Hello,

We make litter trays, carriers and drinking fountains for cats, in our own plant and on two manual assembly lines. What can run in our plant costs us less than what we buy in. Our customers now ask for a self-cleaning cat litter box, and we plan for 40,000 a year.

It is for one cat of 1.5 to 8 kg and 5 kg of clumping litter. It should sift out clumps of up to 70 mm and store at least 2.5 L of them, shut away, so that the owner empties it about once a week. A cleaning run should take no more than 90 s.

Many cats refuse a narrow way in. We want an entrance of at least 350 x 200 mm, with a step of no more than 300 mm. A heavy cat will stand on its edge with its whole weight, 80 N. The box must not start with a cat inside, and must stop if one reaches in. If the power fails in the middle of a run, a gap of at least 100 mm must remain as a way out.

It has to fit a floor space of 650 x 550 mm and a height of 550 mm, and weigh no more than 12 kg empty. Whatever the litter touches must come out without tools and stand a garden hose.

Power comes from our 12 V adapter with a 5.5 x 2.1 mm barrel plug; the box should draw 9 W when running. It stands indoors, in dust and urine, and must pass EN 60335-1. Our app needs each visit and the cat's weight over Wi-Fi.

The factory cost should stay under 90 euros, packed. How you get there is up to you.

Regards,
Product management, cat range

**Design reasoning**

**What the cat and the litter ask**

Three loads set the design. The cat on the entrance edge gives 80 N. Cat and litter together press on the floor with 13 kg, about 130 N. The litter must also be lifted and turned at each cleaning. 5 kg is about 5.3 L.

**A drum, with the waste inside it**

A rake in a flat tray would run its carriage and drive in the litter dust, and both would have to come off for washing. A drum that rolls the litter through a sieve inside it needs one axis and carries nothing electric. I take the drum: 474 mm across and 450 mm long, lying from left to right.

The waste could fall into a drawer in the base. A drawer for 70 mm clumps, with its floor and the walls round it, lifts the drum by about 66 mm. The box would then stand 566 mm high with a step of 325 mm, and both limits are broken. So the bin rides in the drum's upper rear. The height stays at 263 + 237 = 500 mm.

The mouth is 410 x 248 mm, in a plane 190 mm from the axis that faces 32° upward. Its sill lies at 263 + 190 sin 32° − 124 cos 32° = 259 mm.

**Sifting with one motor and two free flaps**

The cost aim allows one drive, so gravity and a spring do the rest. The drum rolls back 190°. Litter runs through 140 slots of 7 x 20 mm into a chamber behind a curved guide plate. Clumps slide over the plate and drop through a gravity flap into a pocket under the roof. Its 98 mm blade swings 53°, so the tip opens by 2 x 98 x sin 26.5° = 87 mm.

Rolling forward, the clumps push through a sprung flap into the bin and the litter runs back. A 40° overswing levels it. The bin flap opens inward, so waste in an upturned bin presses it shut. Its spring gives 34 N mm against about 23 from the flap's own weight.

The bin is about 322 x 123 x 135 mm inside, 5.3 L. The flap sweeps nearly 2 L of that, so a little over 3 L stays usable.

At 190° the mouth's centre line lies at the edge of the cradle, the hollow in the base under the drum. About half of the mouth, 122 mm, stays open there. Rolling further would narrow the cat's way out, so two posts stop the ring gear 4° past each end of travel.

**Turning the drum and holding it**

The litter bed is 64 mm deep, with its centre 167 mm from the axis. Carried to the side it asks 49 N x 0.167 m = 8.2 N m. A full bin of 3.4 kg adds at most 33 N x 0.15 m = 5 N m. Together that is 13 N m before friction and the drum's own imbalance; the drive is rated at 16, and this margin is to be tested.

A motor on the axis would need all of that torque itself, and would block both the lift-out and the light beam. A belt would have to be unhooked at each wash. A spur gear simply lifts out of mesh. A 12 V worm gearmotor of 3.5 N m drives a 16-tooth pinion and a ring gear of module 2, 8 to 1; the gear has only the 89 of its 128 teeth that it needs. The whole cycle is 460° at 6.6°/s, 70 s.

The cat on the sill acts 230 mm in front of the axis: 80 x 0.23 = 18.4 N m. The worm should hold this without a brake. The pinion sits on a tolerance ring that slips at 3.2 N m, or 25.6 N m at the drum, so a jump loads the gearbox with no more than that. The current limit holds the drive to 20 N m at the drum.

At slip the teeth carry 3.2 / 0.016 = 200 N. With a form factor of about 0.4, the acetal teeth see 200 / (10 x 2 x 0.4) = 25 MPa. The gearbox's shaft bears only 80 N, so the pinion has its own shaft in a 6802 ball bearing.

**Bearings that let go upward**

Both ends of the drum have the same acetal hub, which saves a mould. Its 30 mm journal lies in a channel that is open at the top. On the right the journal carries the drum and has 0.15 mm of radial play, which keeps the gear centres. On the left the hub's 150 mm rim runs on two nylon rollers.

At slip the teeth push the drum up with 200 x tan 20° = 73 N, while its right end, with litter, weighs about 56 N. A peg on the right housing therefore holds that journal down. The owner pulls the housing off its four hooks and lifts the drum out.

The supports are glass-filled PP and stand 28 mm deep in mortises in the base. The seats of the bearing and of the gearbox's pilot are bored, to keep them in line.

**Materials and moulds for 40,000 a year**

At this volume moulds pay, so nearly all pieces are injection moulded, with 0.7° of draft on most ribs and walls. The large outer pieces are ABS, mostly 3 mm thick, which shrinks less than PP over 577 mm. Most walls in the litter are PP, 2.5 mm thick; they stand in grooves in two end panels and need no screws. A 2 mm TPE liner is moulded on to the pan. The inlet frame and the bin's cover are ABS, because adhesive foam gaskets must stick to them.

The drum splits through its axis into two shells that draw off straight. Their lap has 0.9 mm of play, for the scatter of large mouldings. Pinion and pinion shaft are sintered steel, the roller pins are headed wire, and the gaskets are die-cut.

**Seeing the cat**

Four 50 kg load cells under the base weigh each visit and notice a cat that lies still. An infrared beam runs through the hollow hubs along the axis. A broken beam, the stop button or a missing housing shorts the motor in hardware. Motor current tells of a pinch, and the drum backs off. Two Hall sensors read four magnets in the gear for home and both ends of travel.

All electronics stay in the base and on the supports. The leads from above hang in loops, so the base opens 100 mm while they are plugged in.

**Building and servicing it**

Pan, sieve, walls and flap go into the left end panel, and the right one snaps on. This cartridge goes into the rear shell and the front shell closes it; then hubs, gear, bin and lid follow. The supports are built up separately and screwed to the base top from below. Cells and board go into the base bottom. The drum is lowered in last, and the housing clips on.

**Check against the brief**

- Floor space and height: met, 577 x 544 mm with the spacer behind the drum, against 650 x 550, and 500 mm against 550.
- Mass: estimated at 9 to 11 kg against 12, to which spacer, mouth sensors and tray still add; to be weighed.
- Entrance and step: met, 410 x 248 mm against 350 x 200, and 259 mm against 300.
- Way out: met while the space behind the box is clear, about 122 mm at the end of the backward travel and 105 mm at the stop, against 100. A wall would block it, so a spacer on the base must keep walls 70 mm off the drum, low enough for the cat to step over as it leaves along the wall, and one side of the box must stay free; the box is then 544 mm deep, with 70 + (474 − 376) / 2 = 119 mm free behind the base.
- 80 N on the edge: 18.4 N m against the 25.6 at which the pinion slips; the worm's hold and the sill's stiffness are to be tested. The standing cat doesn't tip the box: 80 x (0.23 − 0.128) = 8.2 N m against 88 x 0.128 = 11.3 from its own 9 kg.
- 5 kg of litter: the upturned chamber keeps an estimated 5.8 L against 5.3; to be tested. Overfilling spills litter toward the waste.
- 70 mm clumps: the way under the open gravity flap passes about 80 mm; to be tested with real clumps. Crumbs under 7 mm return to the litter.
- Waste: about 3 L against 2.5; to be tested.
- Cleaning time: met by calculation, 70 s against 90.
- Cat sensing from 1.5 kg: to be tested. Stopping when a cat reaches in: to be tested at the axis, missed at the rim. The beam guards only the axis. A paw at the rim is noticed by weight or motor current, and the rim can press with 20 / 0.227 = 88 N. Sensors that watch the whole mouth, wherever it turns, must short the motor before the rim reaches a paw; their places and reach have to be worked out, and they add to the cost.
- Washing: met for the drum, which lifts out without tools and carries no wires, though how rinse water drains from between pan and shells has to be worked out; missed for the cradle, which stray litter reaches and which can only be wiped. A loose tray must line it and lift out for the hose; the cradle then grows all round by the tray's thickness and the drum sits as much higher, for which the step has 300 − 259 = 41 mm to spare.
- 12 V and plug: met. 9 W: not shown; the drum itself takes under 2 W, but the worm loses much, and the current limit admits 12 x 0.94 = 11.3 W. If a run draws over 9 W, the drum must turn slower.
- App and weight: provided for; accuracy to be tested.
- EN 60335-1, dust and urine: to be tested, above all at the open gear and the holes in the deck.
- 40,000 a year: the processes suit it; the assembly time on your two lines has to be worked out.
- 90 euros: not costed yet, which must be done before release, packing included. One motor, free flaps, plastic bearings and a shared hub serve it.

Three more points stay open. At 190° the mouth faces partly into the cradle, so litter that lets go late lands there and must be wiped out until the tray is in. The bin comes out at the rear, so the owner needs room behind the box; please tell me whether your customers can draw it forward for that. The upturned full bin lies on its lid, which may use up much of the 3 mm gap to the cradle; that is to be tested, and if it rubs, the lid needs more ribs or the cradle a wider gap.

The model that follows doesn't have the spacer, the mouth sensors or the tray yet. All three hold up its release: without the first two a cat can be trapped or pinched, and without the tray your washing demand stays unmet.

design.py (build123d, millimetres) builds the pieces and their assembly, and ends with product, the parts list, where each made piece names the folder of its shop programs. Its other words: bodies: what moves as one, the first standing still; joins: how the copies of a body hold; joints: a tree, each at 0 in the pose drawn; flexible: thin and springy; stops: copies that meet at the end of a range; couples: gears, screws, belts and cables; springs: their two ends; cables: drawn only; order: each copy with the way it comes from, and how far; show: about six seconds of the product at work; in_place: wound, tied or threaded where it sits; limbs: a latch, tab or flap that bends as part of its piece; carries: the load of its use; yearly: how many are made in a year; spec: the ratings, loads, sizes and flows of such a product; drives: what moves each axis; tools: tool points with their payload. Part 1 of 3:

FILE: design.py
"""Open-drum self-cleaning cat litter box: a geared drum with sieve and waste bin, on a weighing base."""

import math
from functools import cache

from build123d import *


# ---- Drum skin
WALL = 3
AXIS_Z = 263  # the drum's axis above the floor
DRUM_R, DRUM_END = 237, 225
CROWN_R, CORNER_R, CORNER_X, SHOULDER = 3600, 58, 162, 64
MOUTH_UP = 32  # the mouth's axis above the horizontal, at rest
MOUTH_PLANE, MOUTH_X, MOUTH_Y, MOUTH_BOWS, MOUTH_CORNER = 190, 205, 124, (1300, 450), 54

# ---- Base skin
BASE_LOW, CREASE_Z, DECK_Z = 11, 63, 103
BASE_LEFT, BASE_RIGHT, BASE_Y, BASE_MID = -276, 301, 188, 15
SIDE_BOW, LEFT_BOW, RIGHT_BOW, LEFT_CORNER, RIGHT_CORNER = 2100, 262, 1500, 72, 100
UPPER_BAND = [(CREASE_Z, 0), (75, 0.7), (86, 1.8), (95, 3.4), (100, 5), (DECK_Z, 7)]  # height, set-back from the crease
LOWER_BAND = [(CREASE_Z, 0), (50, 1.8), (37, 4.6), (25, 8.5), (16, 13), (BASE_LOW, 19)]
LEFT_DOME, RIGHT_DOME = 1.8, 1.25  # the ends fall back so much faster than the sides
CRADLE_GAP = 3

# ---- Housing skin
HOUSING_X, FACE_X = 228, 298
HOUSING_ROWS = [(HOUSING_X, 182, 2), (238, 181, 2), (248, 179, 2), (257, 174, 2), (264, 167, 2.08), (271, 159, 2.2), (278, 152, 2.36),
                (285, 146, 2.55), (291, 142, 2.72), (295.5, 137.5, 2.85), (FACE_X, 131, 2.9)]  # x, half width, fullness
PEDESTAL_Y, PEDESTAL_X, PEDESTAL_BOW, PEDESTAL_CORNER, VALLEY = 146, 290, 1400, 40, 9

# ---- Moulding and screws
DRAFT, RIB = 0.7, 1.8
COVE, THIN_COVE, RIB_COVE = 1.5, 1.2, 0.8  # inside corners: between full walls, between thinner ones, and at the roots of ribs
LAP, LAP_PLAY = 3, 0.5  # lap joints of the shells and the base
SEAM_PLAY = 0.9  # a side, in the shells' lap, whose two mouldings scatter by 1.7 from shoulder to shoulder
SCREW, SCREW_L, PILOT, CLEAR, BOSS = 3.5, 16, 2.8, 4, 7.4  # thread-forming screws for the shells
SMALL, SMALL_L, SMALL_PILOT, SMALL_CLEAR, SMALL_BOSS = 2.9, 9.5, 2.3, 3.3, 6  # for covers and holders
TINY, TINY_L, TINY_PILOT, TINY_CLEAR, TINY_BOSS = 2.2, 6.5, 1.75, 2.4, 4.6  # for the button board
WELL = 8  # pocket for a screw's head and the driver

# ---- Drum shells. Drum angles run from the bottom toward the rear, at rest.
MOUTH_AT = 270 - MOUTH_UP
END_WALL, END_DRAFT = 2.6, 0.6
RIM_X, RIM_Y, RIM_WALL, RIM_BEVEL = 12, 16, 3.6, 30  # the flat round the mouth, and the slope outside it
LIP, LIP_DEEP = 2.2, 7
RIM_FLUTES = (3, 6.2, 9.4)  # from the mouth's edge
FLUTE, FLUTE_DEEP, FLUTE_SLOPE = 2.8, 0.32, 15
VENT_R, VENT_PITCH, VENT = 176, 7, (11, 5)
END_SCREW_R, HUB_SCREW_R = 113, 58
SEAM_SCREWS, SEAM_IN = (-150, -50, 50, 150), 6.5  # along x, and under the skin

# ---- Inside the drum; points are (y, z) from its axis
PLATE, PLATE_PLAY = 2.5, 0.8  # the walls between the end panels, and their end play
SLOT_PLAY, SLOT_RIB, SLOT_DEEP = 0.2, 2.2, 6  # the grooves that hold them
SLOT_FLARE = (1.5, 2)  # the lead-in at the grooves' mouths: a side, and deep
TAB_Z, TAB, TAB_GAP, TAB_BARB = 130, 2, 2.4, 0.8  # split tabs that snap the walls to the end panels
PANEL_X, PANEL_R, PANEL_RIB = 200, 211.5, 6
PAN_R, PAN_FACES = 208, 22.5
PAN_RIBS = (-100, 0, 100)
RIM_TUCK, TUCK_Z = (-MOUTH_Y - LIP - 2, MOUTH_Y + LIP + 2.6), MOUTH_PLANE - RIM_WALL - PLATE / 2 - 0.3  # where pan and hood end under the rim
SILL_CLIP = ((164, 0), (189, 10.5), (194, 19.5), (PANEL_X, 39))  # the pan's corners follow the shell: x, and how far from its edge
BROW_CLIP = ((170, 0), (194, 6.5), (PANEL_X, 11))  # the hood's likewise
LINER, LINER_SPAN, LINER_BEAD = 2, (-60, 56), 0.8  # it reaches above the litter, whose bed ends at 47 degrees
LINER_STUD = (15, 5)  # its key through the pan: x, and across
GUIDE = ((80, -59), (62, 32), (20, 117))  # the guide plate's arc; below the sieve's slots the upturned chamber keeps 5.8 L, and 5 kg of litter is 5.3 L
GUIDE_BEAD, SIEVE_FOOT, SIEVE_RIB = 4.4, 25, 22
SIEVE_SLOT, SIEVE_PITCH, SIEVE_COLUMNS, SIEVE_ROWS, SIEVE_FIRST = (20, 7), (25, 11), 35, 4, 29
VISOR, VISOR_ROOT = 2.8, 17
RETURN_LIP, RETURN_LIP_T = 10, 2.1  # bulkhead and inlet frame lap over the free edges of pan and hood
FLAP, FLAP_SHAFT, FLAP_PIN, FLAP_PLAY = 2, 4.4, 3.2, 1
TRAP_PIVOT, TRAP_L, TRAP_BOW = (-63, 160), 98, 11  # the gravity flap; open, it passes clumps of 80 mm
CHEEK, CHEEK_SCREWS = 2, ((-120, 37), (-44, 88), (-88, 150))
CHEEK_EDGE = ((-90, 172), (-40, 104), (-12, 36))
CHEEK_SEAMS = (((-146, 105), (-54, 22)), ((-22, 55), (-150, -97)), ((-118, 64), (-136, 25), (-125, -24)))

# ---- Bin and lid, in the bin's frame: z out through the lid, y down the drum's back
BIN_FACES = 129
BIN_X, BIN_BACK, BIN_TOP, BIN_WALL, BIN_DRAFT, BIN_CORNER = 165, 62.5, 209, 2, 1.5, 5
BIN_BAND = 7  # the top of its back leans in, so that parting line and gate lie below the cover's lip and gasket
BULKHEAD_Y, BULKHEAD_RIBS, BIN_RIB_X = 68, (90, 135, 181), 150  # between the bin and the chamber for clean litter
BIN_COVER, COVER_LIP, COVER_PLAY = 2, (1.5, 2.5), 0.3  # the bin's cover; its lip's thickness, and depth below the rim
STRAP_Y, STRAP, STRAP_EYE, STRAP_BARB = (-50, 42), (18, 22), (10, 6), 1.1  # the loops that latch it
HANDLE = (120, 17, 12)  # the grip on it: long, high, and its overhang
SPINE = (320, 14, 1.6)  # the rib that leads the grip's load to the loops: long, high and thick
GASKET, GASKET_GAP, GASKET_W = 3, 2, 6  # both foam gaskets: free, squeezed, and wide
LID_X, LID_Y, LID_GAP, NOTCH_Y = 174.5, (-75.6, 81), 0.5, 84  # the lid, and its opening in the rear shell
LID_PIVOT, LID_LUG, LID_SWING, LID_PLATE = (69, 214.5), 5, 90, 3.5
LID_RIB, LID_RIB_Y, LID_RIB_PLAY, LID_NOTCH = 2, (-44, 54), 0.3, 8  # the ribs that carry the upturned bin, and their notch for its cover's spine
STAY_R, STAY_AT, STAY_SLOT, STAY_RIM = 43, 168, 4, 3  # the stop pins about the hinge, and their slots in the lid
PIN_D, PIN_L, PIN_HOLE = 3, 20, 3.6  # light-duty coiled pin ISO 8751, 3.35 across at most, and the holes that turn on it
LATCH_X = 150  # two latches catch under the front shell's edge near its shoulders, where it is stiff
LATCH, LATCH_ROOT, LATCH_Z = 3, -36, 213.6  # a latch's beam, with its root measured from the barb
LATCH_TIP, LATCH_CUP, LATCH_BARB = 12, 22, 12  # its end, the width of the finger cup that it carries, flush with the skin, and the barb's length
LATCH_BITE, LATCH_SLOT, LATCH_SWING = 3.2, 6, 7
LID_MAGNET, LID_MAGNET_AT = (30, 2), (63.5, 232)  # across and thick; its radius and angle about the hinge

# ---- The bin's inlet, in a frame that leans against the bin's, so that the bin wedges on to its gasket
BIN_WEDGE, FRONT_Y = 4, -56.5  # the bin's front wall
BIN_WINDOW = (147, 112.5, 199)  # half width, from, to
INLET_WINDOW, INLET_TOP = (145, 113.5, 197), 207.5  # the inlet frame
FUNNEL_Z, FUNNEL = (140, 156, 172), 30  # ribs that steer the clumps into the window
DOOR_Z, DOOR_BEAD, DOOR_X, DOOR_L, DOOR_T, FLAP_SWING = 103.5, 4.4, 152, 99.5, 1.6, 70  # the bin flap
KNUCKLE, KNUCKLE_X, PIN_BOSS_X = 6, (131, 159), 167.5  # its knuckles, and the ends of the bin's bosses for its pins
WIRE, COIL_D, COIL_TURNS, COIL_PITCH = 0.8, 7.4, 20, 0.9  # its torsion spring
COIL_X, SPRING_LEGS, SPRING_PRELOAD = 139, (20, 8), 230

# ---- Drive and bearings, along x from the drum's middle
MODULE, GEAR_TEETH, PINION_TEETH = 2, 128, 16
SHIFT, BACKLASH, DEDENDUM, GEAR_W = 0.3, (0.25, 0.45), 1.4, 12  # the backlash of gear and pinion lets the centres close by 0.8
CENTRES = MODULE * (GEAR_TEETH + PINION_TEETH) / 2
ROLL_BACK, ROLL_FORWARD, OVERRUN = 190, 40, 9  # the drum's travel, and the teeth's past it
STOP_R, STOP_AT, STOP_D, STOP_PAST = 137, 20, 10, 4  # posts that stop the gear so far past the travel, while its teeth still mesh
TRACK_R, HUB_FLANGE, GEAR_GAP = 75, 78, 1  # the hub's rim and flange, and the gap to the gear's bore
KEY_W, KEY_R, KEY_PLAY = 8, 83, 0.25  # four radial keys on the flange centre the gear, however much it shrinks
DOWEL, DOWEL_R, DOWEL_AT = 6, 95, 28  # a peg that clocks the gear to the mouth
SPIGOT, BEAM = 18, 13  # the hub's pilot in the drum, and the bore for the infrared beam
JOURNAL, JOURNAL_X, JOURNAL_PLAY = 30, 250.5, (0.15, 0.6)  # the hubs' journals; their play in the right and left channel
CHANNEL_X, CHANNEL_WALL, CHANNEL_FLARE = 252, 2.6, (6, 20)  # the supports' channels, open at the top, out of which the drum lifts
KEEPER, KEEPER_Z, KEEPER_X = 11, 21, 244  # the housing's peg, which holds the right journal down
ROLLER_D, ROLLER_W, ROLLER_AT = 30, 10, 35
ROLLER_PIN, ROLLER_PIN_L = 5, 22
SUPPORT_X, END_PLAY, BRACKET_TOP, LEFT_TOP = 243, 1, 86, 40
SENSOR_D, SENSOR_LUG, SENSOR_FLANGE = 6, 7.5, 2  # the barrel of all sensors, and its screw lug
BEAM_L, HALL_L, SWITCH_L = 8, 12, 18  # the barrels' lengths
HOME_AT, HALL_TRACKS, MAGNET_D, MAGNET_L = -72, (113, 95), 6, 12
LID_SWITCH, GUARD_SWITCH = (163, 118), (24, KEEPER_Z)  # radius and drum angle; y and z
PINION_W, COLLAR, COLLAR_L, SET_SCREW_L = 10, 18, 4, 6
SLIP_RING, SLIP_TIGHT = (15, 16.5, 9), 0.06  # the tolerance ring on which the pinion slips: shaft, bore, long; its grip
CIRCLIP_T, CIRCLIP_GROOVE, CIRCLIP_EDGE = 1, (14.3, 1.1), 1.1  # circlip DIN 471 15 x 1 before the pinion; its groove
CIRCLIP_BACK, CIRCLIP_LUG, CIRCLIP_GAP, CIRCLIP_HOLE = 2.2, (3.4, 3.6), 3.3, 1.7  # its width opposite the gap; its lugs, wide and high
BEARING, BEARING_SEAT = (15, 24, 5), 23.95  # ball bearing 6802, and its bored seat
MOTOR_X, MOTOR_BOX, MOTOR_END = 251, (58, 40, 33), 18  # 58 x 40 worm gearbox; its shaft from its end
MOTOR_CAN, MOTOR_HOLES = (31.5, 52), (48, 30)
MOTOR_BUSH, MOTOR_BUSH_L, BUSH_SEAT = 13, 2, 13.05  # its pilot, whose seat is bored with the bearing's
MOTOR_SCREW_L, MOTOR_GRIP = 10, 4.5  # the screws stop 0.5 short of the floors of the gearbox's threads
SHAFT, SHAFT_OUT, SHAFT_FLAT, SHAFT_FLAT_L = 8, 15, 7, 12  # 8 mm D shaft
BRACKET_FEET, LEFT_FEET, FOOT_BOSS_L = (-90, 90), (-29, 29), 17.5  # the supports' tenons along y, and the screw boss in each
TENON, TENON_L, TENON_DEEP, TENON_PLAY = 26, 16, 28, 0.1  # they stand in mortises in the deck
MORTISE_COVE = 1  # the mortises' inside corners, which the tenons' chamfers clear
GUSSETS, MORTISE_WALL = (38, 70), 2.4  # how high their flanges run on, right and left
CLIP_AT, CLIP_X, CLIP_WELL, CLIP_FLOOR = 70, 262, 16, 2.5  # the four wells by which the housing clips on
CLIP_W, CLIP_T, CLIP_BARB = 6, 2, 0.8  # the bracket's hooks; a pull of 35 N at the finger recess frees the upper two
CLIP_WINDOW, CLIP_LEAN = (3.4, 9), 3.5  # in the plate, under each barb; the hooks lean out over it, so that the mould shuts beside them at that angle
COVER_X, COVER_R, COVER_NECK, COVER_WALL = (230, 257), 122, 52, 2.4  # the left cover
COVER_CAP = (56, 273)  # its cap over channel and emitter: radius, and x
COVER_SCREWS = ((-56, -44), (56, -44), (-24, -116), (24, -116))
GEAR_WELL, GEAR_WELL_Z = (224, 286, 24), 97  # in the deck: x from, x to, half width; its floor

# ---- Housing face
X_ARM, X_WIDE, X_WAIST = 100, 82, 27
X_DEEP, X_GAP, X_SLOPE = 3, 1.6, 3.6  # the V groove round the X
X_HOOKS, HOOK_W, HOOK, HOOK_CATCH, HOOK_BARB = (92, 72), 10, 1.4, -14, 0.7
GRIP_Z, GRIP, GRIP_DEEP = 112, (34, 14), 16  # the finger recess

# ---- Base
SCREW_ROW = ((170, 167, 74), (272, 118, 82), (-198, 155, 78.5), (-238, 70, 82), (0, 146, 51))  # z: where the bosses meet
BASE_SCREWS = [(x, side * y, z) for x, y, z in SCREW_ROW for side in (-1, 1)]
RELIEF_X, RELIEF_Y, RELIEF_Z, RELIEF_RAMP = (-121, 117), -160, 19, 16  # under the front edge
SIDE_HOLES, SIDE_HOLE = ((5, 70), (87, 76)), 5
FEET = [(x, side * 128) for x in (-160, 204) for side in (-1, 1)]
FOOT_D, FOOT_H, PAD_D, PAD, PAD_HOLE = 44, 4.5, 40, 2, 8
CELL, CELL_T, CELL_RIM, CELL_STUD = 34, 2.5, 3.5, 3  # 50 kg half-bridge load cell
CELL_Z, CELL_PLAY, HOLDER, HOLDER_SCREWS = 16, 0.3, 2.5, 27
LEAD_HOLE, KERB = 14, 3  # the plugs pass through the deck here
CLIPS_X, CLIP_Z, CELL_RUN, BEAM_RUN = (-60, 60, 150), 26, 108, -84  # forks for the leads along the base's floor
GRILLE_X, GRILLE_PITCH, GRILLE_SLOTS, GRILLE = 188, 6, 7, (80, 2.5)
SOCKET_AT, SOCKET_D = (90, 182.5, 47.5), 8  # M8 socket for a 5.5 x 2.1 barrel plug
BOARD_AT, BOARD, BOARD_CORNER, BOARD_T = (243, 0, 22), (66, 120), 3, 1.6  # the main board
BOARD_HOLE, BOARD_HOLES = 3.2, (56, 110)
PLUGS = {"power": (-17, 44), "motor": (17, 44), "cell 1": (-27, 23), "cell 2": (-27, 10), "cell 3": (-27, -3), "cell 4": (-27, -16),
         "emitter": (-27, -29), "lid": (27, 34), "guard": (27, 22.5), "hall 1": (27, 11), "hall 2": (27, -0.5), "receiver": (27, -12),
         "panel": (27, -27)}
LOOP_Z = (60, 82)  # the leads from above hang in loops between these heights, so that the base opens 100 mm while they are plugged in

# ---- Button panel: z out of the base's corner, y up
CORNER_AXIS, FASCIA_R, FASCIA_TURN, FASCIA_Z = (198.5, -79.6), 98.3, 25, 86
FASCIA, FASCIA_CORNER, FASCIA_BOW = (62, 22), 4.5, (1.2, -2.7)  # bow: its lower and upper edge against its middle
FASCIA_T, FASCIA_GAP, FASCIA_LEDGE = 1.8, 0.9, 2.2
BUTTONS, BUTTON_D, BUTTON_SEAT, BUTTON_TRAVEL = ((-8.6, -1.2), (13, -1.2)), 10.4, -4.5, 0.25
BUTTON_FLOAT = 0.3  # between a button's flange and the panel, so that a tall switch isn't held down
LAMPS, LAMP_D = ((2, 4.6), (23.5, 4.6)), 2.8
BAR_X, BAR = -23.4, (13, 4)  # the light bar
KEY_BOARD, KEY_BOARD_CORNER, KEY_BOARD_T, KEY_BOARD_Z = (55, 16), 2, 1.2, -11.3
KEY_PLUG, KEY_SCREWS = (2.5, 0), ((-18, -4.6), (23, -4.6))
GUIDE_Z, SWITCH, SWITCH_H = (-9.7, -8.2), 6, 4.3  # the light guide's web; 6 x 6 tactile switch

UP, DOWN = (Align.CENTER, Align.CENTER, Align.MIN), (Align.CENTER, Align.CENTER, Align.MAX)
SLOPE = math.tan(math.radians(DRAFT))


def polar(radius, degrees, about=(0, 0)):
    return about[0] + radius * math.cos(math.radians(degrees)), about[1] + radius * math.sin(math.radians(degrees))


def oval(a, b, full, count=48):
    """A bowed rectangle of half sizes a and b; full = 2 is an ellipse."""
    turns = [2 * math.pi * k / count for k in range(count)]
    reach = [(abs(math.cos(t)) ** full + abs(math.sin(t)) ** full) ** (-1 / full) for t in turns]
    points = [Vector(a * r * math.sin(t), -b * r * math.cos(t)) for r, t in zip(reach, turns)]
    return Face(Wire(Edge.make_spline(points, periodic=True, parameters=list(range(count + 1)))))


def drum_profile(inset, end):
    """Half the drum's outline, x along the axis and y the radius, set in from the skin."""
    hub = (0, DRUM_R - CROWN_R)
    swing = math.degrees(math.asin(CORNER_X / (CROWN_R - CORNER_R)))
    centre, corner = polar(CROWN_R - CORNER_R, 90 - swing, hub), CORNER_R - inset
    a, m, b = (polar(corner, 90 - t, centre) for t in (swing, SHOULDER / 2, SHOULDER))
    c = (end, b[1] - (end - b[0]) * math.tan(math.radians(SHOULDER)))
    left = lambda p: (-p[0], p[1])
    with BuildSketch() as profile:
        with BuildLine():
            ThreePointArc(left(a), (0, DRUM_R - inset), a)
            ThreePointArc(a, m, b)
            Polyline(b, c, (end, 0), (-end, 0), left(c), left(b))
            ThreePointArc(left(b), left(m), left(a))
        make_face()
    return profile.sketch


@cache
def barrel(inset=0, end=DRUM_END, arc=360):
    """The drum's skin about X, from +Y through +Z."""
    with BuildPart() as body:
        revolve(drum_profile(inset, end), Axis.X, arc)
    return body.part


def base_plan(back, inset=0):
    """The base from above: four bowed sides and four round corners."""
    with BuildSketch() as plan:
        with Locations((BASE_LEFT + LEFT_BOW, 0)):
            Circle(LEFT_BOW - back * LEFT_DOME - inset)
            Rectangle(2 * LEFT_BOW, 2 * LEFT_BOW, align=(Align.MIN, Align.CENTER))
        for side in (-1, 1):
            with Locations((BASE_MID, side * (SIDE_BOW - BASE_Y))):
                Circle(SIDE_BOW - back - inset, mode=Mode.INTERSECT)
        with Locations(Location((BASE_RIGHT - RIGHT_BOW, 0), 180)):
            Circle(RIGHT_BOW - back * RIGHT_DOME - inset, mode=Mode.INTERSECT)
        fillet(plan.vertices().sort_by(Axis.X)[:2], LEFT_CORNER - back - inset)
        fillet(plan.vertices().sort_by(Axis.X)[-2:], RIGHT_CORNER - back - inset)
    return plan.face()


@cache
def base_body(upper, inset=0):
    """The base's skin above or below the crease; with an inset, the room inside it, open at the crease."""
    band, way = (UPPER_BAND, 1) if upper else (LOWER_BAND, -1)
    rows = [band[0]]
    for before, row, after in zip(band, band[1:], band[2:]):
        lean = math.atan2(after[1] - before[1], abs(after[0] - before[0]))
        rows.append((row[0] - way * inset * math.sin(lean), row[1] + inset * (math.cos(lean) - 1)))
    rows.append((band[-1][0] - way * inset, band[-1][1] - inset * 0.5))
    with BuildPart() as body:
        loft([Pos(0, 0, z) * base_plan(back, inset) for z, back in rows])
    return body.part


def pedestal_plan(inset):
    with BuildSketch() as plan:
        y, reach = PEDESTAL_Y - inset, 80
        Polygon((HOUSING_X, -y), (HOUSING_X + reach, 2 - y), (HOUSING_X + reach, y - 2), (HOUSING_X, y), align=None)
        with Locations(Location((PEDESTAL_X - PEDESTAL_BOW, 0), 180)):
            Circle(PEDESTAL_BOW - inset, mode=Mode.INTERSECT)
        fillet(plan.vertices().sort_by(Axis.X)[-2:], PEDESTAL_CORNER - inset)
    return plan.face()


@cache
def housing_body(inset=0):
    """The right housing's skin in the product's frame: a round collar that flows into a square face, on a pedestal."""
    rows = [HOUSING_ROWS[0]]
    for before, row, after in zip(HOUSING_ROWS, HOUSING_ROWS[1:], HOUSING_ROWS[2:]):
        lean = math.atan2(before[1] - after[1], after[0] - before[0])
        rows.append((row[0] - inset * math.sin(lean), row[1] + inset * (1 - math.cos(lean)), row[2]))
    rows.append((FACE_X - inset, HOUSING_ROWS[-1][1] + inset * 0.8, HOUSING_ROWS[-1][2]))
    with BuildPart() as body:
        loft([Plane.YZ.offset(x) * Pos(0, AXIS_Z) * oval(a - inset, a - inset, full) for x, a, full in rows])
        extrude(Pos(0, 0, DECK_Z - 40) * pedestal_plan(inset), AXIS_Z - DECK_Z + 20, (0, 0, 1))
        split(bisect_by=Plane.XY.offset(DECK_Z), keep=Keep.TOP)
        collar = body.faces().filter_by(GeomType.BSPLINE).sort_by(SortBy.AREA)[-1]
        fillet([e for e in collar.edges() if e.center().Z < AXIS_Z - 90 and abs(e.center().Y) > 20], VALLEY)
    return body.part


def boss(d, root, tip):
    """A drafted post along z, d across at its tip."""
    high = abs(tip - root)
    return Solid.make_cone(d / 2 + high * SLOPE, d / 2, high, Plane((0, 0, root), (1, 0, 0), (0, 0, tip - root)))


def pin(d, start, end):
    return Solid.make_cylinder(d / 2, abs(end - start), Plane((0, 0, start), (1, 0, 0), (0, 0, end - start)))


def block(x, y, z):
    """A box between the given pairs of faces."""
    return Solid.make_box(*(abs(b - a) for a, b in (x, y, z)), Plane((min(x), min(y), min(z))))


def rib(a, b, root, tip, thick=RIB):
    """A drafted rib from a to b, thick at its root."""
    a, b, lean = Vector(a), Vector(b), abs(tip - root) * SLOPE
    place = Location((a + b) / 2, math.degrees(math.atan2(b.Y - a.Y, b.X - a.X)))
    return Solid.make_loft([place * Pos(0, 0, z) * Wire.make_rect((b - a).length - 2 * k, thick - 2 * k) for z, k in ((root, 0), (tip, lean))], True)


def ring_rib(radius, root, tip, thick=RIB):
    lean = abs(tip - root) * SLOPE
    corners = [(radius - thick / 2, 0, root), (radius + thick / 2, 0, root), (radius + thick / 2 - lean, 0, tip), (radius - thick / 2 + lean, 0, tip)]
    return Solid.revolve(Face(Wire.make_polygon(corners)), 360, Axis.Z)


def level(shape, z):
    """The edges that lie at that height."""
    return shape.edges().filter_by(lambda e: all(abs((e @ t).Z - z) < 0.001 for t in (0, 0.5, 1)))


def rounded(solid, z, radius):
    """The solid with its edges at that height rounded."""
    return solid.fillet(radius, level(solid, z))


def coved(wall, root, radius=RIB_COVE):
    """A rib, post or wall that stands at that height, with a fillet round its root."""
    box = wall.bounding_box()
    ground = block((box.min.X - 9, box.max.X + 9), (box.min.Y - 9, box.max.Y + 9), (root, root + math.copysign(1, root - box.center().Z)))
    whole = wall + ground
    return whole.fillet(radius, [e for e in level(whole, root) if box.min.X - 1 < e.center().X < box.max.X + 1 and box.min.Y - 1 < e.center().Y < box.max.Y + 1]) - ground


def flat(*corners):
    return Face(Wire.make_polygon(corners))


def turned(point, degrees):
    return polar(math.hypot(*point), math.degrees(math.atan2(point[1], point[0])) + degrees)


def spot(radius, angle):
    """(y, z) from the drum's axis, at a drum angle."""
    return polar(radius, angle - 90)


def at_rest(point, faces):
    """(y, z) of a piece whose z points to a drum angle, as it lies in the drum."""
    return turned(point, faces - 180)


def across(faces):
    """The drum's cross-section, for a piece whose z points to that drum angle."""
    return Plane(Rot(180 - faces, 0, 0) * Plane.YZ.location)


def toward(a, b, length):
    return tuple(p + (q - p) * length / math.dist(a, b) for p, q in zip(a, b))


def bearing(a, b):
    return math.degrees(math.atan2(b[1] - a[1], b[0] - a[0]))


def swing_to(pivot, arm, centre, reach):
    """The angle at the pivot between the line to a centre and an arm whose tip lies that far from the centre."""
    span = math.dist(pivot, centre)
    return math.degrees(math.acos((span ** 2 + arm ** 2 - reach ** 2) / (2 * span * arm)))


def stroke(legs, width):
    """A wall of even width, with round edges, along lines (two points) and arcs (three)."""
    with BuildSketch() as wall:
        for leg in legs:
            if len(leg) == 2:
                with Locations(Location(toward(*leg, math.dist(*leg) / 2), bearing(*leg))):
                    SlotCenterToCenter(math.dist(*leg), width)
            else:
                SlotArc(Edge.make_three_point_arc(*leg), width)
    return wall.sketch


def tub_arc(radius, start, end):
    return spot(radius, start), spot(radius, (start + end) / 2), spot(radius, end)


# ---- The walls in the drum's cross-section, as centre lines
SILL, BROW = (at_rest((y, TUCK_Z), MOUTH_AT) for y in RIM_TUCK)
PAN_START = bearing((0, 0), SILL) + 90 + math.degrees(math.acos(PAN_R / math.hypot(*SILL)))
PAN_END = BIN_FACES - math.degrees(math.asin((BULKHEAD_Y + PLATE + SLOT_PLAY) / PAN_R))
PAN_LINE = [(SILL, spot(PAN_R, PAN_START)), tub_arc(PAN_R, PAN_START, PAN_END)]
LINER_LINE = [tub_arc(PAN_R - (PLATE + LINER) / 2, *LINER_SPAN)]
SIEVE_END = spot(PAN_R - PLATE - LINER - SLOT_PLAY, SIEVE_FOOT)
SIEVE_LINE = [(toward(GUIDE[0], SIEVE_END, PLATE + SLOT_PLAY), SIEVE_END)]
SIEVE_FACES = bearing(*SIEVE_LINE[0]) + 180
VISOR_END = toward(TRAP_PIVOT, BROW, (FLAP_SHAFT + PLATE) / 2 + 1)
HOOD_START = bearing((0, 0), toward(BROW, VISOR_END, VISOR_ROOT)) + 90
HOOD_FACES = bearing(BROW, VISOR_END) + 90
INLET_FACES, INLET_Y = BIN_FACES + BIN_WEDGE, FRONT_Y - GASKET_GAP - PLATE / 2
HOOD_END = INLET_FACES + math.degrees(math.asin((PLATE + SLOT_PLAY - INLET_Y) / PAN_R))
HOOD_LINE = [(BROW, VISOR_END), tub_arc(PAN_R, HOOD_END, HOOD_START)]
GUIDE_ARC = Edge.make_three_point_arc(*GUIDE)
GUIDE_CENTRE, GUIDE_BACK = tuple(GUIDE_ARC.arc_center)[:2], GUIDE_ARC.radius + PLATE / 2
TRAP_LINE = [((0, 0), (TRAP_L / 2, TRAP_BOW), (TRAP_L, 0))]
TRAP_R = (TRAP_L ** 2 / 4 + TRAP_BOW ** 2) / (2 * TRAP_BOW)
TRAP_AT = bearing(TRAP_PIVOT, GUIDE[2]) - swing_to(TRAP_PIVOT, TRAP_R, GUIDE[2], TRAP_R - (GUIDE_BEAD + FLAP) / 2) + math.degrees(math.acos(TRAP_L / 2 / TRAP_R))
TRAP_SWING = bearing(TRAP_PIVOT, (0, 0)) + swing_to(TRAP_PIVOT, TRAP_L, (0, 0), PAN_R - (PLATE + FLAP) / 2) - TRAP_AT
PLATE_X, RIB_X = PANEL_X - PLATE_PLAY, PANEL_X - SLOT_DEEP - PLATE_PLAY - 0.5


def guide_top(y, clear=0, faces=BIN_FACES):
    """How high the guide plate's back stands in the bin's frame, or the inlet's."""
    centre = turned(GUIDE_CENTRE, 180 - faces)
    return centre[1] + math.sqrt((GUIDE_BACK + clear) ** 2 - (y - centre[0]) ** 2)


def wall_span(y, faces):
    """A flat wall from the guide plate out past the edge of pan or hood: the heights of its foot, its lip and its top."""
    lip = math.sqrt(PAN_R ** 2 - (abs(y) + PLATE + SLOT_PLAY) ** 2) + (PLATE + RETURN_LIP_T) / 2 + SLOT_PLAY
    return guide_top(y, PLATE / 2 + SLOT_PLAY, faces), lip, lip + RETURN_LIP_T / 2


BULKHEAD_Z, INLET_Z = wall_span(BULKHEAD_Y, BIN_FACES), wall_span(INLET_Y, INLET_FACES)
BULKHEAD_LINE = [tuple(at_rest((BULKHEAD_Y, z), BIN_FACES) for z in BULKHEAD_Z[::2])]
INLET_LINE = [tuple(at_rest((INLET_Y, z), INLET_FACES) for z in INLET_Z[::2])]

# ---- Screw patterns about the drum's axis, as (y, z) at rest
END_SCREWS = [spot(END_SCREW_R, MOUTH_AT + 60 * k) for k in range(6)]
HUB_SCREWS = [spot(HUB_SCREW_R, MOUTH_AT + 45 + 90 * k) for k in range(4)]
ROLLERS = [spot(TRACK_R + ROLLER_D / 2, side * ROLLER_AT) for side in (-1, 1)]
# All magnets face the same way. Both sensors answer at home, the outer alone at the forward end, the inner alone at the back end.
MAGNETS = [spot(radius, HOME_AT + roll) for radius, end in zip(HALL_TRACKS, (-ROLL_FORWARD, ROLL_BACK)) for roll in (0, end)]
HALLS = [spot(radius, HOME_AT) for radius in HALL_TRACKS]
STOPS = [spot(STOP_R, side * STOP_AT) for side in (-1, 1)]
CLIPS = [(a * CLIP_AT, b * CLIP_AT) for a in (-1, 1) for b in (-1, 1)]
MOTOR_MID = MOTOR_BOX[0] / 2 - MOTOR_END
MOTOR_SCREWS = [(a * MOTOR_HOLES[1] / 2, MOTOR_MID - CENTRES + b * MOTOR_HOLES[0] / 2) for a in (-1, 1) for b in (-1, 1)]
SEAM_BOSSES = [(x, SEAM_IN - DRUM_R + x ** 2 / (2 * CROWN_R)) for x in SEAM_SCREWS]
LID_PINS = [LID_PIVOT, polar(STAY_R, STAY_AT, LID_PIVOT)]  # hinge and stop
LID_PIN_HOLES = [turned(point, BIN_FACES - MOUTH_AT) for point in LID_PINS]  # in the shells' frame
FLOOR = DECK_Z - AXIS_Z  # the deck, from the drum's axis


# ================================================================ Drum shells: z along the mouth's axis
@cache
def mouth_outline(grow, wide=0):
    """The mouth: four bowed sides and round corners."""
    long, short = MOUTH_BOWS
    sides = [((0, way * (long - MOUTH_Y - wide)), long) for way in (-1, 1)] + [((way * (short - MOUTH_X), 0), short) for way in (-1, 1)]
    with BuildSketch() as mouth:
        for k, (centre, bow) in enumerate(sides):
            with Locations(Location(centre, 45)):
                Circle(bow + grow, mode=Mode.INTERSECT if k else Mode.ADD)
        fillet(mouth.vertices(), MOUTH_CORNER + grow)
    return mouth.face()


def rim_bevel(lower=0):
    """All that lies under the mouth's flat rim and the bevel round it."""
    with BuildPart() as bevel:
        extrude(Pos(0, 0, MOUTH_PLANE - lower) * mouth_outline(RIM_X, RIM_Y - RIM_X), MOUTH_PLANE + 10, (0, 0, -1), taper=RIM_BEVEL - 90)
    return bevel.part


def mouth_taper(grow, wide_at, narrow_at, taper):
    """The mouth's outline, drawn in by that angle between two heights."""
    cone = Solid.extrude_taper(mouth_outline(grow), (0, 0, abs(narrow_at - wide_at)), taper)
    return Pos(0, 0, wide_at) * Rot(180 * (narrow_at < wide_at), 0, 0) * cone


def rim_flute(middle):
    floor, taper = MOUTH_PLANE - FLUTE_DEEP, 90 - FLUTE_SLOPE
    with BuildPart() as flute:
        add(mouth_taper(middle + FLUTE / 2, MOUTH_PLANE, floor, taper))
        add(mouth_taper(middle - FLUTE / 2 + FLUTE_DEEP * math.tan(math.radians(taper)), floor, MOUTH_PLANE, taper), mode=Mode.SUBTRACT)
    return flute.part


def between_ends(way):
    """The drafted room between the end walls of the front (1) or rear (-1) shell."""
    x, high = DRUM_END - END_WALL, DRUM_R + 10
    lean = high * math.tan(math.radians(END_DRAFT))
    return Solid.extrude(flat((-x, -high, 0), (x, -high, 0), (x - lean, -high, way * high), (lean - x, -high, way * high)), (0, 2 * high, 0))


def seam_ring(outer, inner):
    """A strip along the shells' seam, between two depths under the skin; it stops short of the lid."""
    with BuildSketch() as ring:
        for inset, mode in ((outer, Mode.ADD), (inner, Mode.SUBTRACT)):
            half = drum_profile(inset, DRUM_END - inset * END_WALL / WALL)
            add([half, half.rotate(Axis.Z, 180)], mode=mode)
        with Locations((0, DRUM_R)):
            Rectangle(2 * (LID_X + LID_GAP + SEAM_PLAY * (outer > WALL / 2)), 40, mode=Mode.SUBTRACT)
    return ring.sketch


def end_holes():
    """Holes for the hubs' spigots and the screws, through both end walls."""
    holes = [(SPIGOT + 0.4, (0, 0))] + [(CLEAR, p) for p in END_SCREWS + HUB_SCREWS]
    return [across(MOUTH_AT) * Pos(p) * pin(d, side * (DRUM_END - 8), side * (DRUM_END + 1)) for d, p in holes for side in (-1, 1)]


def make_front_shell():
    with BuildPart() as room:
        add(barrel(WALL, DRUM_END, 180))
        add(between_ends(1), mode=Mode.INTERSECT)
        add(rim_bevel(RIM_WALL), mode=Mode.INTERSECT)
        with Locations(*SEAM_BOSSES):
            add(Solid.make_cone(BOSS / 2, BOSS / 2 + 70 * SLOPE, 70), mode=Mode.SUBTRACT)
    with BuildPart() as shell:
        add(barrel(0, DRUM_END, 180))
        add(rim_bevel(), mode=Mode.INTERSECT)
        add(room.part, mode=Mode.SUBTRACT)
        # the mouth, with its lip and the fine ribs of its rim
        add(mouth_taper(LIP, MOUTH_PLANE - 2, MOUTH_PLANE - LIP_DEEP, 1.5))
        add(mouth_taper(0.2, MOUTH_PLANE - LIP_DEEP - 1, MOUTH_PLANE, 1.5), mode=Mode.SUBTRACT)
        add([rim_flute(k) for k in RIM_FLUTES], mode=Mode.SUBTRACT)
        # tongue of the lap joint
        extrude(seam_ring((WALL + SEAM_PLAY) / 2, WALL), LAP, (0, 0, -1))
        with Locations(*SEAM_BOSSES):
            add(boss(PILOT - 0.5, -1, 28), mode=Mode.SUBTRACT)
            add(pin(BOSS + 1, -LAP - 1, 0), mode=Mode.SUBTRACT)
        add(end_holes(), mode=Mode.SUBTRACT)
        # three vents in each end wall, beside the mouth
        with BuildSketch(Plane.YZ.offset(DRUM_END - 2), Plane.YZ.offset(2 - DRUM_END)):
            with PolarLocations(VENT_R, 3, 90 - VENT_PITCH, 3 * VENT_PITCH):
                SlotOverall(*VENT, rotation=90)
        extrude(amount=4, both=True, mode=Mode.SUBTRACT)
    return shell.part


def lid_notch():
    return Rot(BIN_FACES - MOUTH_AT, 0, 0) * block((-LID_X - LID_GAP, LID_X + LID_GAP), (-120, NOTCH_Y), (190, 330))


def seam_well(inset):
    """The scallop for a seam screw, open toward the skin; with an inset, the wall round it."""
    with BuildPart() as well:
        with BuildSketch(Plane.XY.offset(0 if inset else -WALL - 1)):
            with Locations((0, -8)):
                SlotCenterToCenter(16, WELL + 2 * inset, rotation=90)
        extrude(amount=-95, taper=-DRAFT)
    return well.part


def make_rear_shell():
    lugs = [(side * (LID_X + LID_GAP), side * (LID_X + LID_GAP + WALL)) for side in (-1, 1)]
    with BuildPart() as room:
        add(barrel(WALL, DRUM_END, 180).rotate(Axis.X, 180))
        add(between_ends(-1), mode=Mode.INTERSECT)
        with Locations(*SEAM_BOSSES):
            add(seam_well(2.4), mode=Mode.SUBTRACT)
        # lugs for the lid's pins
        for x in lugs:
            with BuildSketch(Plane.YZ.offset(min(x))):
                with Locations(*[(y + 10, z - 20) for y, z in LID_PIN_HOLES]):
                    RectangleRounded(2 * (LID_LUG + 10), 2 * (LID_LUG + 20), LID_LUG)
            extrude(amount=WALL, mode=Mode.SUBTRACT)
    with BuildPart() as shell:
        add(barrel(0, DRUM_END, 180).rotate(Axis.X, 180))
        add(room.part, mode=Mode.SUBTRACT)
        with BuildSketch() as rebate:
            add(seam_ring((WALL - SEAM_PLAY) / 2, WALL + 0.5))
            with Locations(*SEAM_BOSSES):
                Circle(BOSS / 2 + 0.3, mode=Mode.SUBTRACT)
        extrude(amount=-LAP - 0.2, mode=Mode.SUBTRACT)
        add(lid_notch(), mode=Mode.SUBTRACT)
        with Locations(*SEAM_BOSSES):
            add([seam_well(0), pin(CLEAR, 1, -10)], mode=Mode.SUBTRACT)
        add(end_holes(), mode=Mode.SUBTRACT)
        add([Plane.YZ * Pos(hole) * pin(PIN_D, -DRUM_END, DRUM_END) for hole in LID_PIN_HOLES], mode=Mode.SUBTRACT)
        with BuildSketch(Plane.YZ.offset(DRUM_END)):  # slot for the gear's peg
            with PolarLocations(DOWEL_R, 1, DOWEL_AT - MOUTH_AT + 90):
                SlotOverall(DOWEL + 2, DOWEL + 0.3)
        extrude(amount=-8, mode=Mode.SUBTRACT)
    return shell.part


# ================================================================ End panels: x is the product's y, y its z, z along the drum's axis
def panel_outline(radius, chord):
    with BuildSketch() as outline:
        Circle(radius)
        with Locations(Location(spot(chord, MOUTH_AT), MOUTH_AT - 90)):
            Rectangle(100, 2 * radius, align=(Align.MIN, Align.CENTER), mode=Mode.SUBTRACT)
    return outline.sketch


def slots(*rows):
    """The walls' ends; each row gives a depth from the panel's face, and how much they are grown there."""
    walls = [(leg, PLATE) for legs in (PAN_LINE, SIEVE_LINE, [GUIDE], BULKHEAD_LINE, INLET_LINE, HOOD_LINE) for leg in legs] + [(LINER_LINE[0], LINER)]
    with BuildPart() as ends:
        for leg, thick in walls:
            loft([Pos(0, 0, PANEL_X - z) * stroke([leg], thick + 2 * grow) for z, grow in rows], ruled=True)
    return ends.part


PANEL_CHORD = MOUTH_PLANE - LIP_DEEP - 0.5
WINDOW_Z = PANEL_X + PLATE
TAB_X, TAB_HALF = PANEL_X + PLATE + PANEL_RIB, TAB + TAB_GAP / 2
TABS = [Location(at_rest((y, TAB_Z), faces), faces - 90) for y, faces in ((BULKHEAD_Y, BIN_FACES), (INLET_Y, INLET_FACES))]


@cache
def make_right_panel():
    back = PANEL_X + PLATE
    with BuildPart() as ledge:  # closes the gap to the shell, under the mouth's lip
        add(Rot(0, 0, MOUTH_AT - 90) * rib((PANEL_CHORD - 1.3, -104), (PANEL_CHORD - 1.3, 104), back, DRUM_END - 9, 2.2))
        add(barrel(WALL + 0.6).rotate(Axis.Y, 90), mode=Mode.INTERSECT)
    with BuildPart() as grooves:  # they hold the walls
        flare, straight = SLOT_FLARE[0], SLOT_DEEP - SLOT_FLARE[1]
        add(slots((0, SLOT_PLAY + SLOT_RIB), (SLOT_DEEP, SLOT_PLAY + SLOT_RIB - SLOT_DEEP * SLOPE)))
        add(slots((0, SLOT_PLAY), (straight, SLOT_PLAY + straight * SLOPE), (SLOT_DEEP, SLOT_PLAY + flare)), mode=Mode.SUBTRACT)
        with Locations(TRAP_PIVOT):
            add(boss(FLAP_SHAFT + 2, PANEL_X - SLOT_DEEP, PANEL_X), mode=Mode.SUBTRACT)
        extrude(Pos(0, 0, PANEL_X) * panel_outline(PANEL_R, PANEL_CHORD), SLOT_DEEP, (0, 0, -1), taper=DRAFT, mode=Mode.INTERSECT)
    with BuildPart() as panel:
        extrude(Pos(0, 0, PANEL_X) * panel_outline(PANEL_R, PANEL_CHORD), PLATE, (0, 0, 1))
        add([ledge.part, grooves.part])
        # ribs and bosses on the hidden side
        add([ring_rib(radius, back, back + PANEL_RIB) for radius in (END_SCREW_R, 172)])
        add([rib(spot(16, MOUTH_AT + 60 * k), spot(172, MOUTH_AT + 60 * k), back, back + PANEL_RIB - 0.5) for k in range(6)])
        for point in END_SCREWS + HUB_SCREWS:
            height = abs(turned(point, 180 - MOUTH_AT)[1]) + BOSS / 2
            with Locations(point):
                add(boss(BOSS, back, DRUM_END - END_WALL - height * math.tan(math.radians(END_DRAFT))))
                add(boss(PILOT - 0.35, DRUM_END, back + 1), mode=Mode.SUBTRACT)
        with Locations(*CHEEK_SCREWS):
            add(boss(SMALL_BOSS, back, back + 8))
            add(pin(SMALL_PILOT, PANEL_X, back + 8), mode=Mode.SUBTRACT)
        with Locations(TRAP_PIVOT):
            add(boss(FLAP_PIN + 4, back, back + 3))
            add([pin(FLAP_PIN + 0.4, PANEL_X, back + 3), Solid.make_cone(FLAP_SHAFT / 2, FLAP_PIN / 2, 0.6, Plane.XY.offset(PANEL_X))], mode=Mode.SUBTRACT)
        with Locations(*TABS):  # collars for the walls' tabs
            eye = TAB_HALF + SLOT_PLAY
            add(rib((-eye - RIB, 0), (eye + RIB, 0), back, TAB_X, PLATE + 0.6 + 2 * RIB))
            add(rib((-eye, 0), (eye, 0), TAB_X, PANEL_X, PLATE + 0.6), mode=Mode.SUBTRACT)
        add(pin(BEAM, PANEL_X, back), mode=Mode.SUBTRACT)
    return panel.part


def make_left_panel():
    with BuildPart() as panel:
        mirror(make_right_panel(), Plane.XY)
    return panel.part


@cache
def make_right_cheek():
    face = PANEL_X - CHEEK
    with BuildPart() as cheek:
        with BuildSketch(Plane.XY.offset(face)):
            with BuildLine():
                ThreePointArc(*CHEEK_EDGE)
                Polyline(CHEEK_EDGE[2], (-170, -172), (-260, 0), (-150, 230), CHEEK_EDGE[0])
            make_face()
            add(panel_outline(PAN_R - 6, PANEL_CHORD - 1), mode=Mode.INTERSECT)
        extrude(amount=CHEEK, dir=(0, 0, 1))
        extrude(Pos(0, 0, face) * stroke(CHEEK_SEAMS, 1.8), 0.8, (0, 0, 1), mode=Mode.SUBTRACT)
        with Locations(*CHEEK_SCREWS):
            add(pin(SMALL_CLEAR, face, PANEL_X), mode=Mode.SUBTRACT)
    return cheek.part


def make_left_cheek():
    with BuildPart() as cheek:
        mirror(make_right_cheek(), Plane.XY)
    return cheek.part


def make_window():
    with BuildPart() as window:
        Cylinder(SPIGOT / 2, 1.5, align=UP)
        Cylinder(BEAM / 2 - 0.1, PLATE, align=DOWN)
        add(pin(BEAM - 3.6, 1 - PLATE + 0.7, 1.5), mode=Mode.SUBTRACT)
    return window.part


# ================================================================ Walls between the end panels: x along the drum, z the way they face
def corner_clips(tip, along, faces, outline):
    """Cuts the corners of an edge that ends under the mouth's rim, to follow the shell's shoulders."""
    a, b = (turned(p, 180 - faces) for p in (tip, along))
    plane = Plane((0, *a), (1, 0, 0), Vector(1, 0, 0).cross(Vector(0, b[0] - a[0], b[1] - a[1])))
    corners = [(outline[0][0] - 6, -2), *outline, (PANEL_X, -2)]
    return [plane * Solid.extrude(flat(*[(side * x, y, -2) for x, y in corners]), (0, 0, 4)) for side in (-1, 1)]


def liner_stud():
    return Pos(LINER_STUD[0], 0) * pin(LINER_STUD[1], PAN_R - PLATE / 2 - 0.2, PAN_R + PLATE / 2)


def make_litter_pan():
    with BuildPart() as ribs:  # they stand on the shell and carry the cat
        for x in PAN_RIBS:
            foot = DRUM_R - WALL - x ** 2 / (2 * CROWN_R) - 0.3
            revolve(flat((x - 1.2, 0, PAN_R), (x + 1.2, 0, PAN_R), (x + 0.6, 0, foot), (x - 0.6, 0, foot)), Axis.X)
        extrude(flat((-PANEL_X, -190, 80), (-PANEL_X, 190, 80), (-PANEL_X, 180, DRUM_R), (-PANEL_X, -180, DRUM_R)), 2 * PANEL_X, (1, 0, 0), mode=Mode.INTERSECT)
    with BuildPart() as pan:
        extrude(across(PAN_FACES) * stroke(PAN_LINE, PLATE), PLATE_X, both=True)
        add(ribs.part)
        add([*corner_clips(*PAN_LINE[0], PAN_FACES, SILL_CLIP), liner_stud()], mode=Mode.SUBTRACT)
    return pan.part


def make_floor_liner():
    """Moulded on to the pan, in the pan's frame. The grooves squeeze a bead along each end, which keeps the wet in."""
    back, face = PAN_R - PLATE / 2, PAN_R - PLATE / 2 - LINER
    bead = [(PLATE_X - 0.2, face), (PLATE_X - 1.2, face - LINER_BEAD), (PLATE_X - 2, face - LINER_BEAD), (PLATE_X - 3, face)]
    half = [(PLATE_X, back), (PLATE_X, face), *bead]
    with BuildPart() as liner:
        with BuildSketch(Plane.XZ.rotated((LINER_SPAN[0] - PAN_FACES, 0, 0))):
            Polygon(*half, *[(-x, r) for x, r in half[::-1]], align=None)
        revolve(axis=Axis.X, revolution_arc=LINER_SPAN[1] - LINER_SPAN[0])
        add(liner_stud())
    return liner.part

def make_sieve():
    top, foot = (turned(p, 180 - SIEVE_FACES) for p in SIEVE_LINE[0])
    first = top[0] + SIEVE_FIRST
    with BuildPart() as sieve:
        extrude(across(SIEVE_FACES) * stroke(SIEVE_LINE, PLATE), PLATE_X, both=True)
        with BuildSketch(Plane.XY.offset(top[1])):
            with Locations((0, first + SIEVE_PITCH[0] * (SIEVE_ROWS - 1) / 2)):
                with GridLocations(SIEVE_PITCH[1], SIEVE_PITCH[0], SIEVE_COLUMNS, SIEVE_ROWS):
                    SlotOverall(*SIEVE_SLOT, rotation=90)
        extrude(amount=PLATE, both=True, mode=Mode.SUBTRACT)
        # ribs on the chamber's side
        for y in (top[0] + 3, *(first + SIEVE_PITCH[0] * (k - 0.5) for k in range(SIEVE_ROWS))):
            add(rib((-RIB_X, y), (RIB_X, y), top[1] + PLATE / 2, top[1] + PLATE / 2 + (SIEVE_RIB if y < first + SIEVE_PITCH[0] else SIEVE_RIB / 2), 2.1))
    return sieve.part


def bin_lean(z):
    return (BIN_TOP - z) * math.tan(math.radians(BIN_DRAFT))


def make_guide_plate():
    root, seat = guide_top(BULKHEAD_Y) - 4, BULKHEAD_Y - PLATE / 2 - SLOT_PLAY
    inlet_y, inlet_z = turned((INLET_Y - PLATE / 2 - SLOT_PLAY, INLET_Z[0] + 6), BIN_WEDGE)
    with BuildPart() as ribs:  # they locate the bin, and back the bulkhead and the inlet frame
        high = guide_top(-40) + 10
        side_x = BIN_X - bin_lean(high) + 1.6
        add([rib((side * side_x, -40), (side * side_x, 20), root, high, 2.8) for side in (-1, 1)])
        add([rib((-RIB_X, y), (RIB_X, y), z - 18, z, 2) for y, z in ((seat - 1, root + 16), (inlet_y - 1, inlet_z))])
        add(across(BIN_FACES) * Pos(GUIDE_CENTRE) * pin(2 * GUIDE_ARC.radius, -DRUM_END, DRUM_END), mode=Mode.SUBTRACT)
    with BuildPart() as guide:
        extrude(across(BIN_FACES) * stroke([GUIDE], PLATE), PLATE_X, both=True)
        add(across(BIN_FACES) * Pos(GUIDE[2]) * pin(GUIDE_BEAD, -RIB_X, RIB_X))  # the gravity flap's seat
        add(ribs.part)
    return guide.part


def flat_wall(span, way):
    """A wall on z = 0, with a split snap tab on each end, and a lip that way over the edge of pan or hood."""
    foot, lip, top = span
    catch, inner = TAB_X + 0.3, TAB_GAP / 2
    prong = [(PLATE_X, inner), (catch + 4, inner), (catch + 4, TAB_HALF - 0.8), (catch + 0.6, TAB_HALF + TAB_BARB), (catch, TAB_HALF + TAB_BARB),
             (catch, TAB_HALF), (PLATE_X, TAB_HALF)]
    with BuildPart() as wall:
        extrude(Plane.YZ * stroke([((foot, 0), (top, 0))], PLATE), PLATE_X, both=True)
        for a in (-1, 1):
            for b in (-1, 1):
                extrude(flat(*[(a * x, TAB_Z + b * y, 0) for x, y in prong]), PLATE / 2, both=True)
        add(rib((-RIB_X, lip), (RIB_X, lip), 0, way * (PLATE / 2 + RETURN_LIP), RETURN_LIP_T))
    return wall.part


def make_bulkhead():
    """The chamber's end wall, y as the bin's z; its ribs stand toward the litter, and two toward the bin."""
    back = Plane((0, BIN_TOP, BULKHEAD_Y - BIN_BACK - 0.1), (1, 0, 0), (0, math.tan(math.radians(BIN_DRAFT)), 1))
    with BuildPart() as bin_ribs:
        add([rib((side * BIN_RIB_X, BULKHEAD_Z[0] + 25), (side * BIN_RIB_X, BULKHEAD_Z[1] - 3), PLATE / 2, 12) for side in (-1, 1)])
        split(bisect_by=back, keep=Keep.BOTTOM)
    with BuildPart() as bulkhead:
        add([flat_wall(BULKHEAD_Z, -1), bin_ribs.part])
        add([rib((-RIB_X, y), (RIB_X, y), -PLATE / 2, -PLATE / 2 - (SIEVE_RIB if y == BULKHEAD_RIBS[-1] else SIEVE_RIB / 2), 2.1) for y in BULKHEAD_RIBS])
    return bulkhead.part


def make_hood():
    (y, brow), (_, edge) = (turned(p, 180 - HOOD_FACES) for p in HOOD_LINE[0])
    with BuildPart() as hood:
        extrude(across(HOOD_FACES) * stroke(HOOD_LINE[1:], PLATE), PLATE_X, both=True)
        add([rib((-PLATE_X, y), (PLATE_X, y), brow + VISOR_ROOT, tip, VISOR) for tip in (brow, edge + 1)])  # the visor
        add(corner_clips(*HOOD_LINE[0], HOOD_FACES, BROW_CLIP), mode=Mode.SUBTRACT)
    return hood.part


def window_outline(window, grow=0):
    half, low, high = window
    with BuildSketch() as outline:
        with Locations((0, (low + high) / 2)):
            RectangleRounded(2 * (half + grow), high - low + 2 * grow, 5 + grow)
    return outline.sketch


def make_inlet_frame():
    """Flat on z = 0, y as the inlet's z; the funnel ribs stand toward the pocket."""
    edge = INLET_WINDOW[0]
    with BuildPart() as frame:
        add(flat_wall(INLET_Z, 1))
        add([block((-x, x), (INLET_Z[1], top), (-PLATE / 2, PLATE / 2)) for x, top in ((BIN_X, INLET_TOP), (RIB_X + 0.3, INLET_Z[2] + COVE))])
        fillet(level(frame, PLATE / 2).filter_by(lambda e: e.length > BIN_X and abs(e.center().Y - INLET_Z[1]) < RETURN_LIP_T), THIN_COVE)
        extrude(window_outline(INLET_WINDOW), PLATE, both=True, mode=Mode.SUBTRACT)
        for y in FUNNEL_Z:
            for side in (-1, 1):
                with BuildPart() as fin:
                    add(coved(rib((side * (edge + 2), y), (side * (RIB_X - RIB_COVE), y), PLATE / 2, FUNNEL + 2, 2), PLATE / 2))
                    with BuildSketch(Plane.XZ.offset(-y)):
                        Polygon((side * edge, PLATE / 2), (side * PANEL_X, FUNNEL + 2), (side * edge, FUNNEL + 2), align=None)
                    extrude(amount=2, both=True, mode=Mode.SUBTRACT)
    return frame.part


def make_inlet_gasket():
    """On the back of the inlet frame; the bin squeezes it by a third."""
    with BuildPart() as gasket:
        with BuildSketch():
            add(window_outline(BIN_WINDOW, GASKET_W))
            add(window_outline(BIN_WINDOW), mode=Mode.SUBTRACT)
        extrude(amount=GASKET)
    return gasket.part


def make_gravity_flap():
    """Its shaft on x, its blade along y; the blade is bowed, to lie close under the hood when it is open."""
    with BuildPart() as flap:
        Cylinder(FLAP_SHAFT / 2, 2 * (PANEL_X - FLAP_PLAY), rotation=(0, 90, 0))
        Cylinder(FLAP_PIN / 2, 2 * (PANEL_X + PLATE + 3), rotation=(0, 90, 0))
        chamfer(flap.edges().filter_by(GeomType.CIRCLE).filter_by(lambda e: abs(e.arc_center.X) > PANEL_X), 0.8)
        extrude(Plane.YZ * stroke(TRAP_LINE, FLAP), RIB_X, both=True)
    return flap.part


DOOR_PIVOT = turned((FRONT_Y + BIN_WALL + DOOR_BEAD, DOOR_Z), BIN_WEDGE)  # in the bin's frame


def make_bin_flap():
    """Its hinge on x, its blade along y; 8 mm clear of the bin's sides."""
    with BuildPart() as flap:
        with BuildSketch():
            Rectangle(2 * DOOR_X, DOOR_L, align=(Align.CENTER, Align.MIN))
            fillet(vertices().sort_by(Axis.Y)[-2:], 6)
            with Locations((DOOR_X, 0)):  # notch for the spring's coil
                Rectangle(2 * (DOOR_X - COIL_X + 1), COIL_D + 2.6, mode=Mode.SUBTRACT)
        extrude(amount=DOOR_T / 2, both=True)
        add([Plane.YZ * pin(KNUCKLE, *(side * x for x in KNUCKLE_X)) for side in (-1, 1)])
        add([Plane.YZ * pin(PIN_HOLE, side * (KNUCKLE_X[0] + 2), side * KNUCKLE_X[1]) for side in (-1, 1)], mode=Mode.SUBTRACT)
        # a bead that shuts on the bin's wall, all round the window
        with BuildSketch(Plane.XY.offset(DOOR_T / 2)):
            with Locations((0, -DOOR_Z)):
                add(window_outline(BIN_WINDOW, 3))
                add(window_outline(BIN_WINDOW, 1.6), mode=Mode.SUBTRACT)
        extrude(amount=DOOR_BEAD - DOOR_T / 2, taper=DRAFT)
    return flap.part


def spring_leg(length, way, rest):
    """Where a leg leaves the coil, its tip at the height rest, and its slope: (y, z) in the bin flap's frame."""
    slope = math.degrees(math.asin(rest / math.hypot(length, COIL_D / 2)) + math.atan2(COIL_D / 2, length))
    root = polar(COIL_D / 2, -90 + way * slope)
    return root, polar(length, slope if way > 0 else 180 - slope, root), slope


SPRING_MOVING = spring_leg(SPRING_LEGS[0], 1, -(DOOR_T + WIRE) / 2)
SPRING_FIXED = spring_leg(SPRING_LEGS[1], -1, DOOR_BEAD - WIRE / 2)
COIL_ANGLE = 360 * COIL_TURNS + SPRING_MOVING[2] + SPRING_FIXED[2]
COIL_END = COIL_X + COIL_PITCH * COIL_ANGLE / 360


def make_flap_spring():
    """In the bin flap's frame; one leg presses on the flap, the other on the bin's wall."""
    with BuildPart() as spring:
        with BuildSketch():
            with Locations(((COIL_X + COIL_END) / 2, COIL_D / 2)):
                SlotCenterToCenter(COIL_END - COIL_X + 0.2, WIRE + 0.02)
        revolve(axis=Axis.X)
        for x, (root, tip, _) in ((COIL_X, SPRING_MOVING), (COIL_END, SPRING_FIXED)):
            add(Solid.make_cylinder(WIRE / 2, math.dist(root, tip), Plane((x, *root), z_dir=(0, tip[0] - root[0], tip[1] - root[1]))))
    return spring.part


# ================================================================ Bin and lid, in the bin's frame
def bin_outline(z, inset):
    """The bin's section at that height, set in from its skin."""
    wedge = math.radians(BIN_WEDGE)
    front, back = (FRONT_Y + inset - z * math.sin(wedge)) / math.cos(wedge), BIN_BACK - inset - bin_lean(z)
    with BuildSketch() as outline:
        with Locations((0, (front + back) / 2)):
            RectangleRounded(2 * (BIN_X - inset - bin_lean(z)), back - front, max(BIN_CORNER - inset, 2))
    return outline.sketch


def bin_body(inset):
    with BuildPart() as body:
        loft([Pos(0, 0, z) * bin_outline(z, inset) for z in (guide_top(BULKHEAD_Y) - 10, BIN_TOP)], ruled=True)
        add(across(BIN_FACES) * Pos(GUIDE_CENTRE) * pin(2 * (GUIDE_BACK + inset), -DRUM_END, DRUM_END), mode=Mode.SUBTRACT)
    return body.part


BIN_FRONT = Rot(BIN_WEDGE, 0, 0) * Pos(0, FRONT_Y, 0) * Rot(90, 0, 0)  # the front wall's face: y as the inlet's z, z out of the bin
COVER_Z = BIN_TOP + GASKET_GAP
BIN_PARTING = (0, BIN_BACK - bin_lean(BIN_TOP - BIN_BAND), BIN_TOP - BIN_BAND)
STRAP_CATCH = COVER_Z - STRAP[1] + 6  # the foot of the loops' eyes, on which the barbs bear


def bin_window(length):
    return Solid.extrude((BIN_FRONT * Pos(0, 0, -BIN_WALL) * window_outline(BIN_WINDOW)).face(), (0, -length, 0))


def handle_hollow(length):
    """The room for the fingers in the cover's grip, open toward the inlet."""
    (long, high, reach), top = HANDLE, COVER_Z + BIN_COVER
    side = [(-1.2, top + 1.3), (-1.2, top + high - 2.3), (-reach, top + high - 2), (-length, top + high - 2), (-length, top + 1), (-reach, top + 1)]
    hollow = Solid.extrude(flat(*[(-long / 2 - 2, y, z) for y, z in side]), (long + 4, 0, 0))
    return hollow.fillet(THIN_COVE, hollow.edges().filter_by(Axis.X).sort_by(Axis.Y)[-2:])
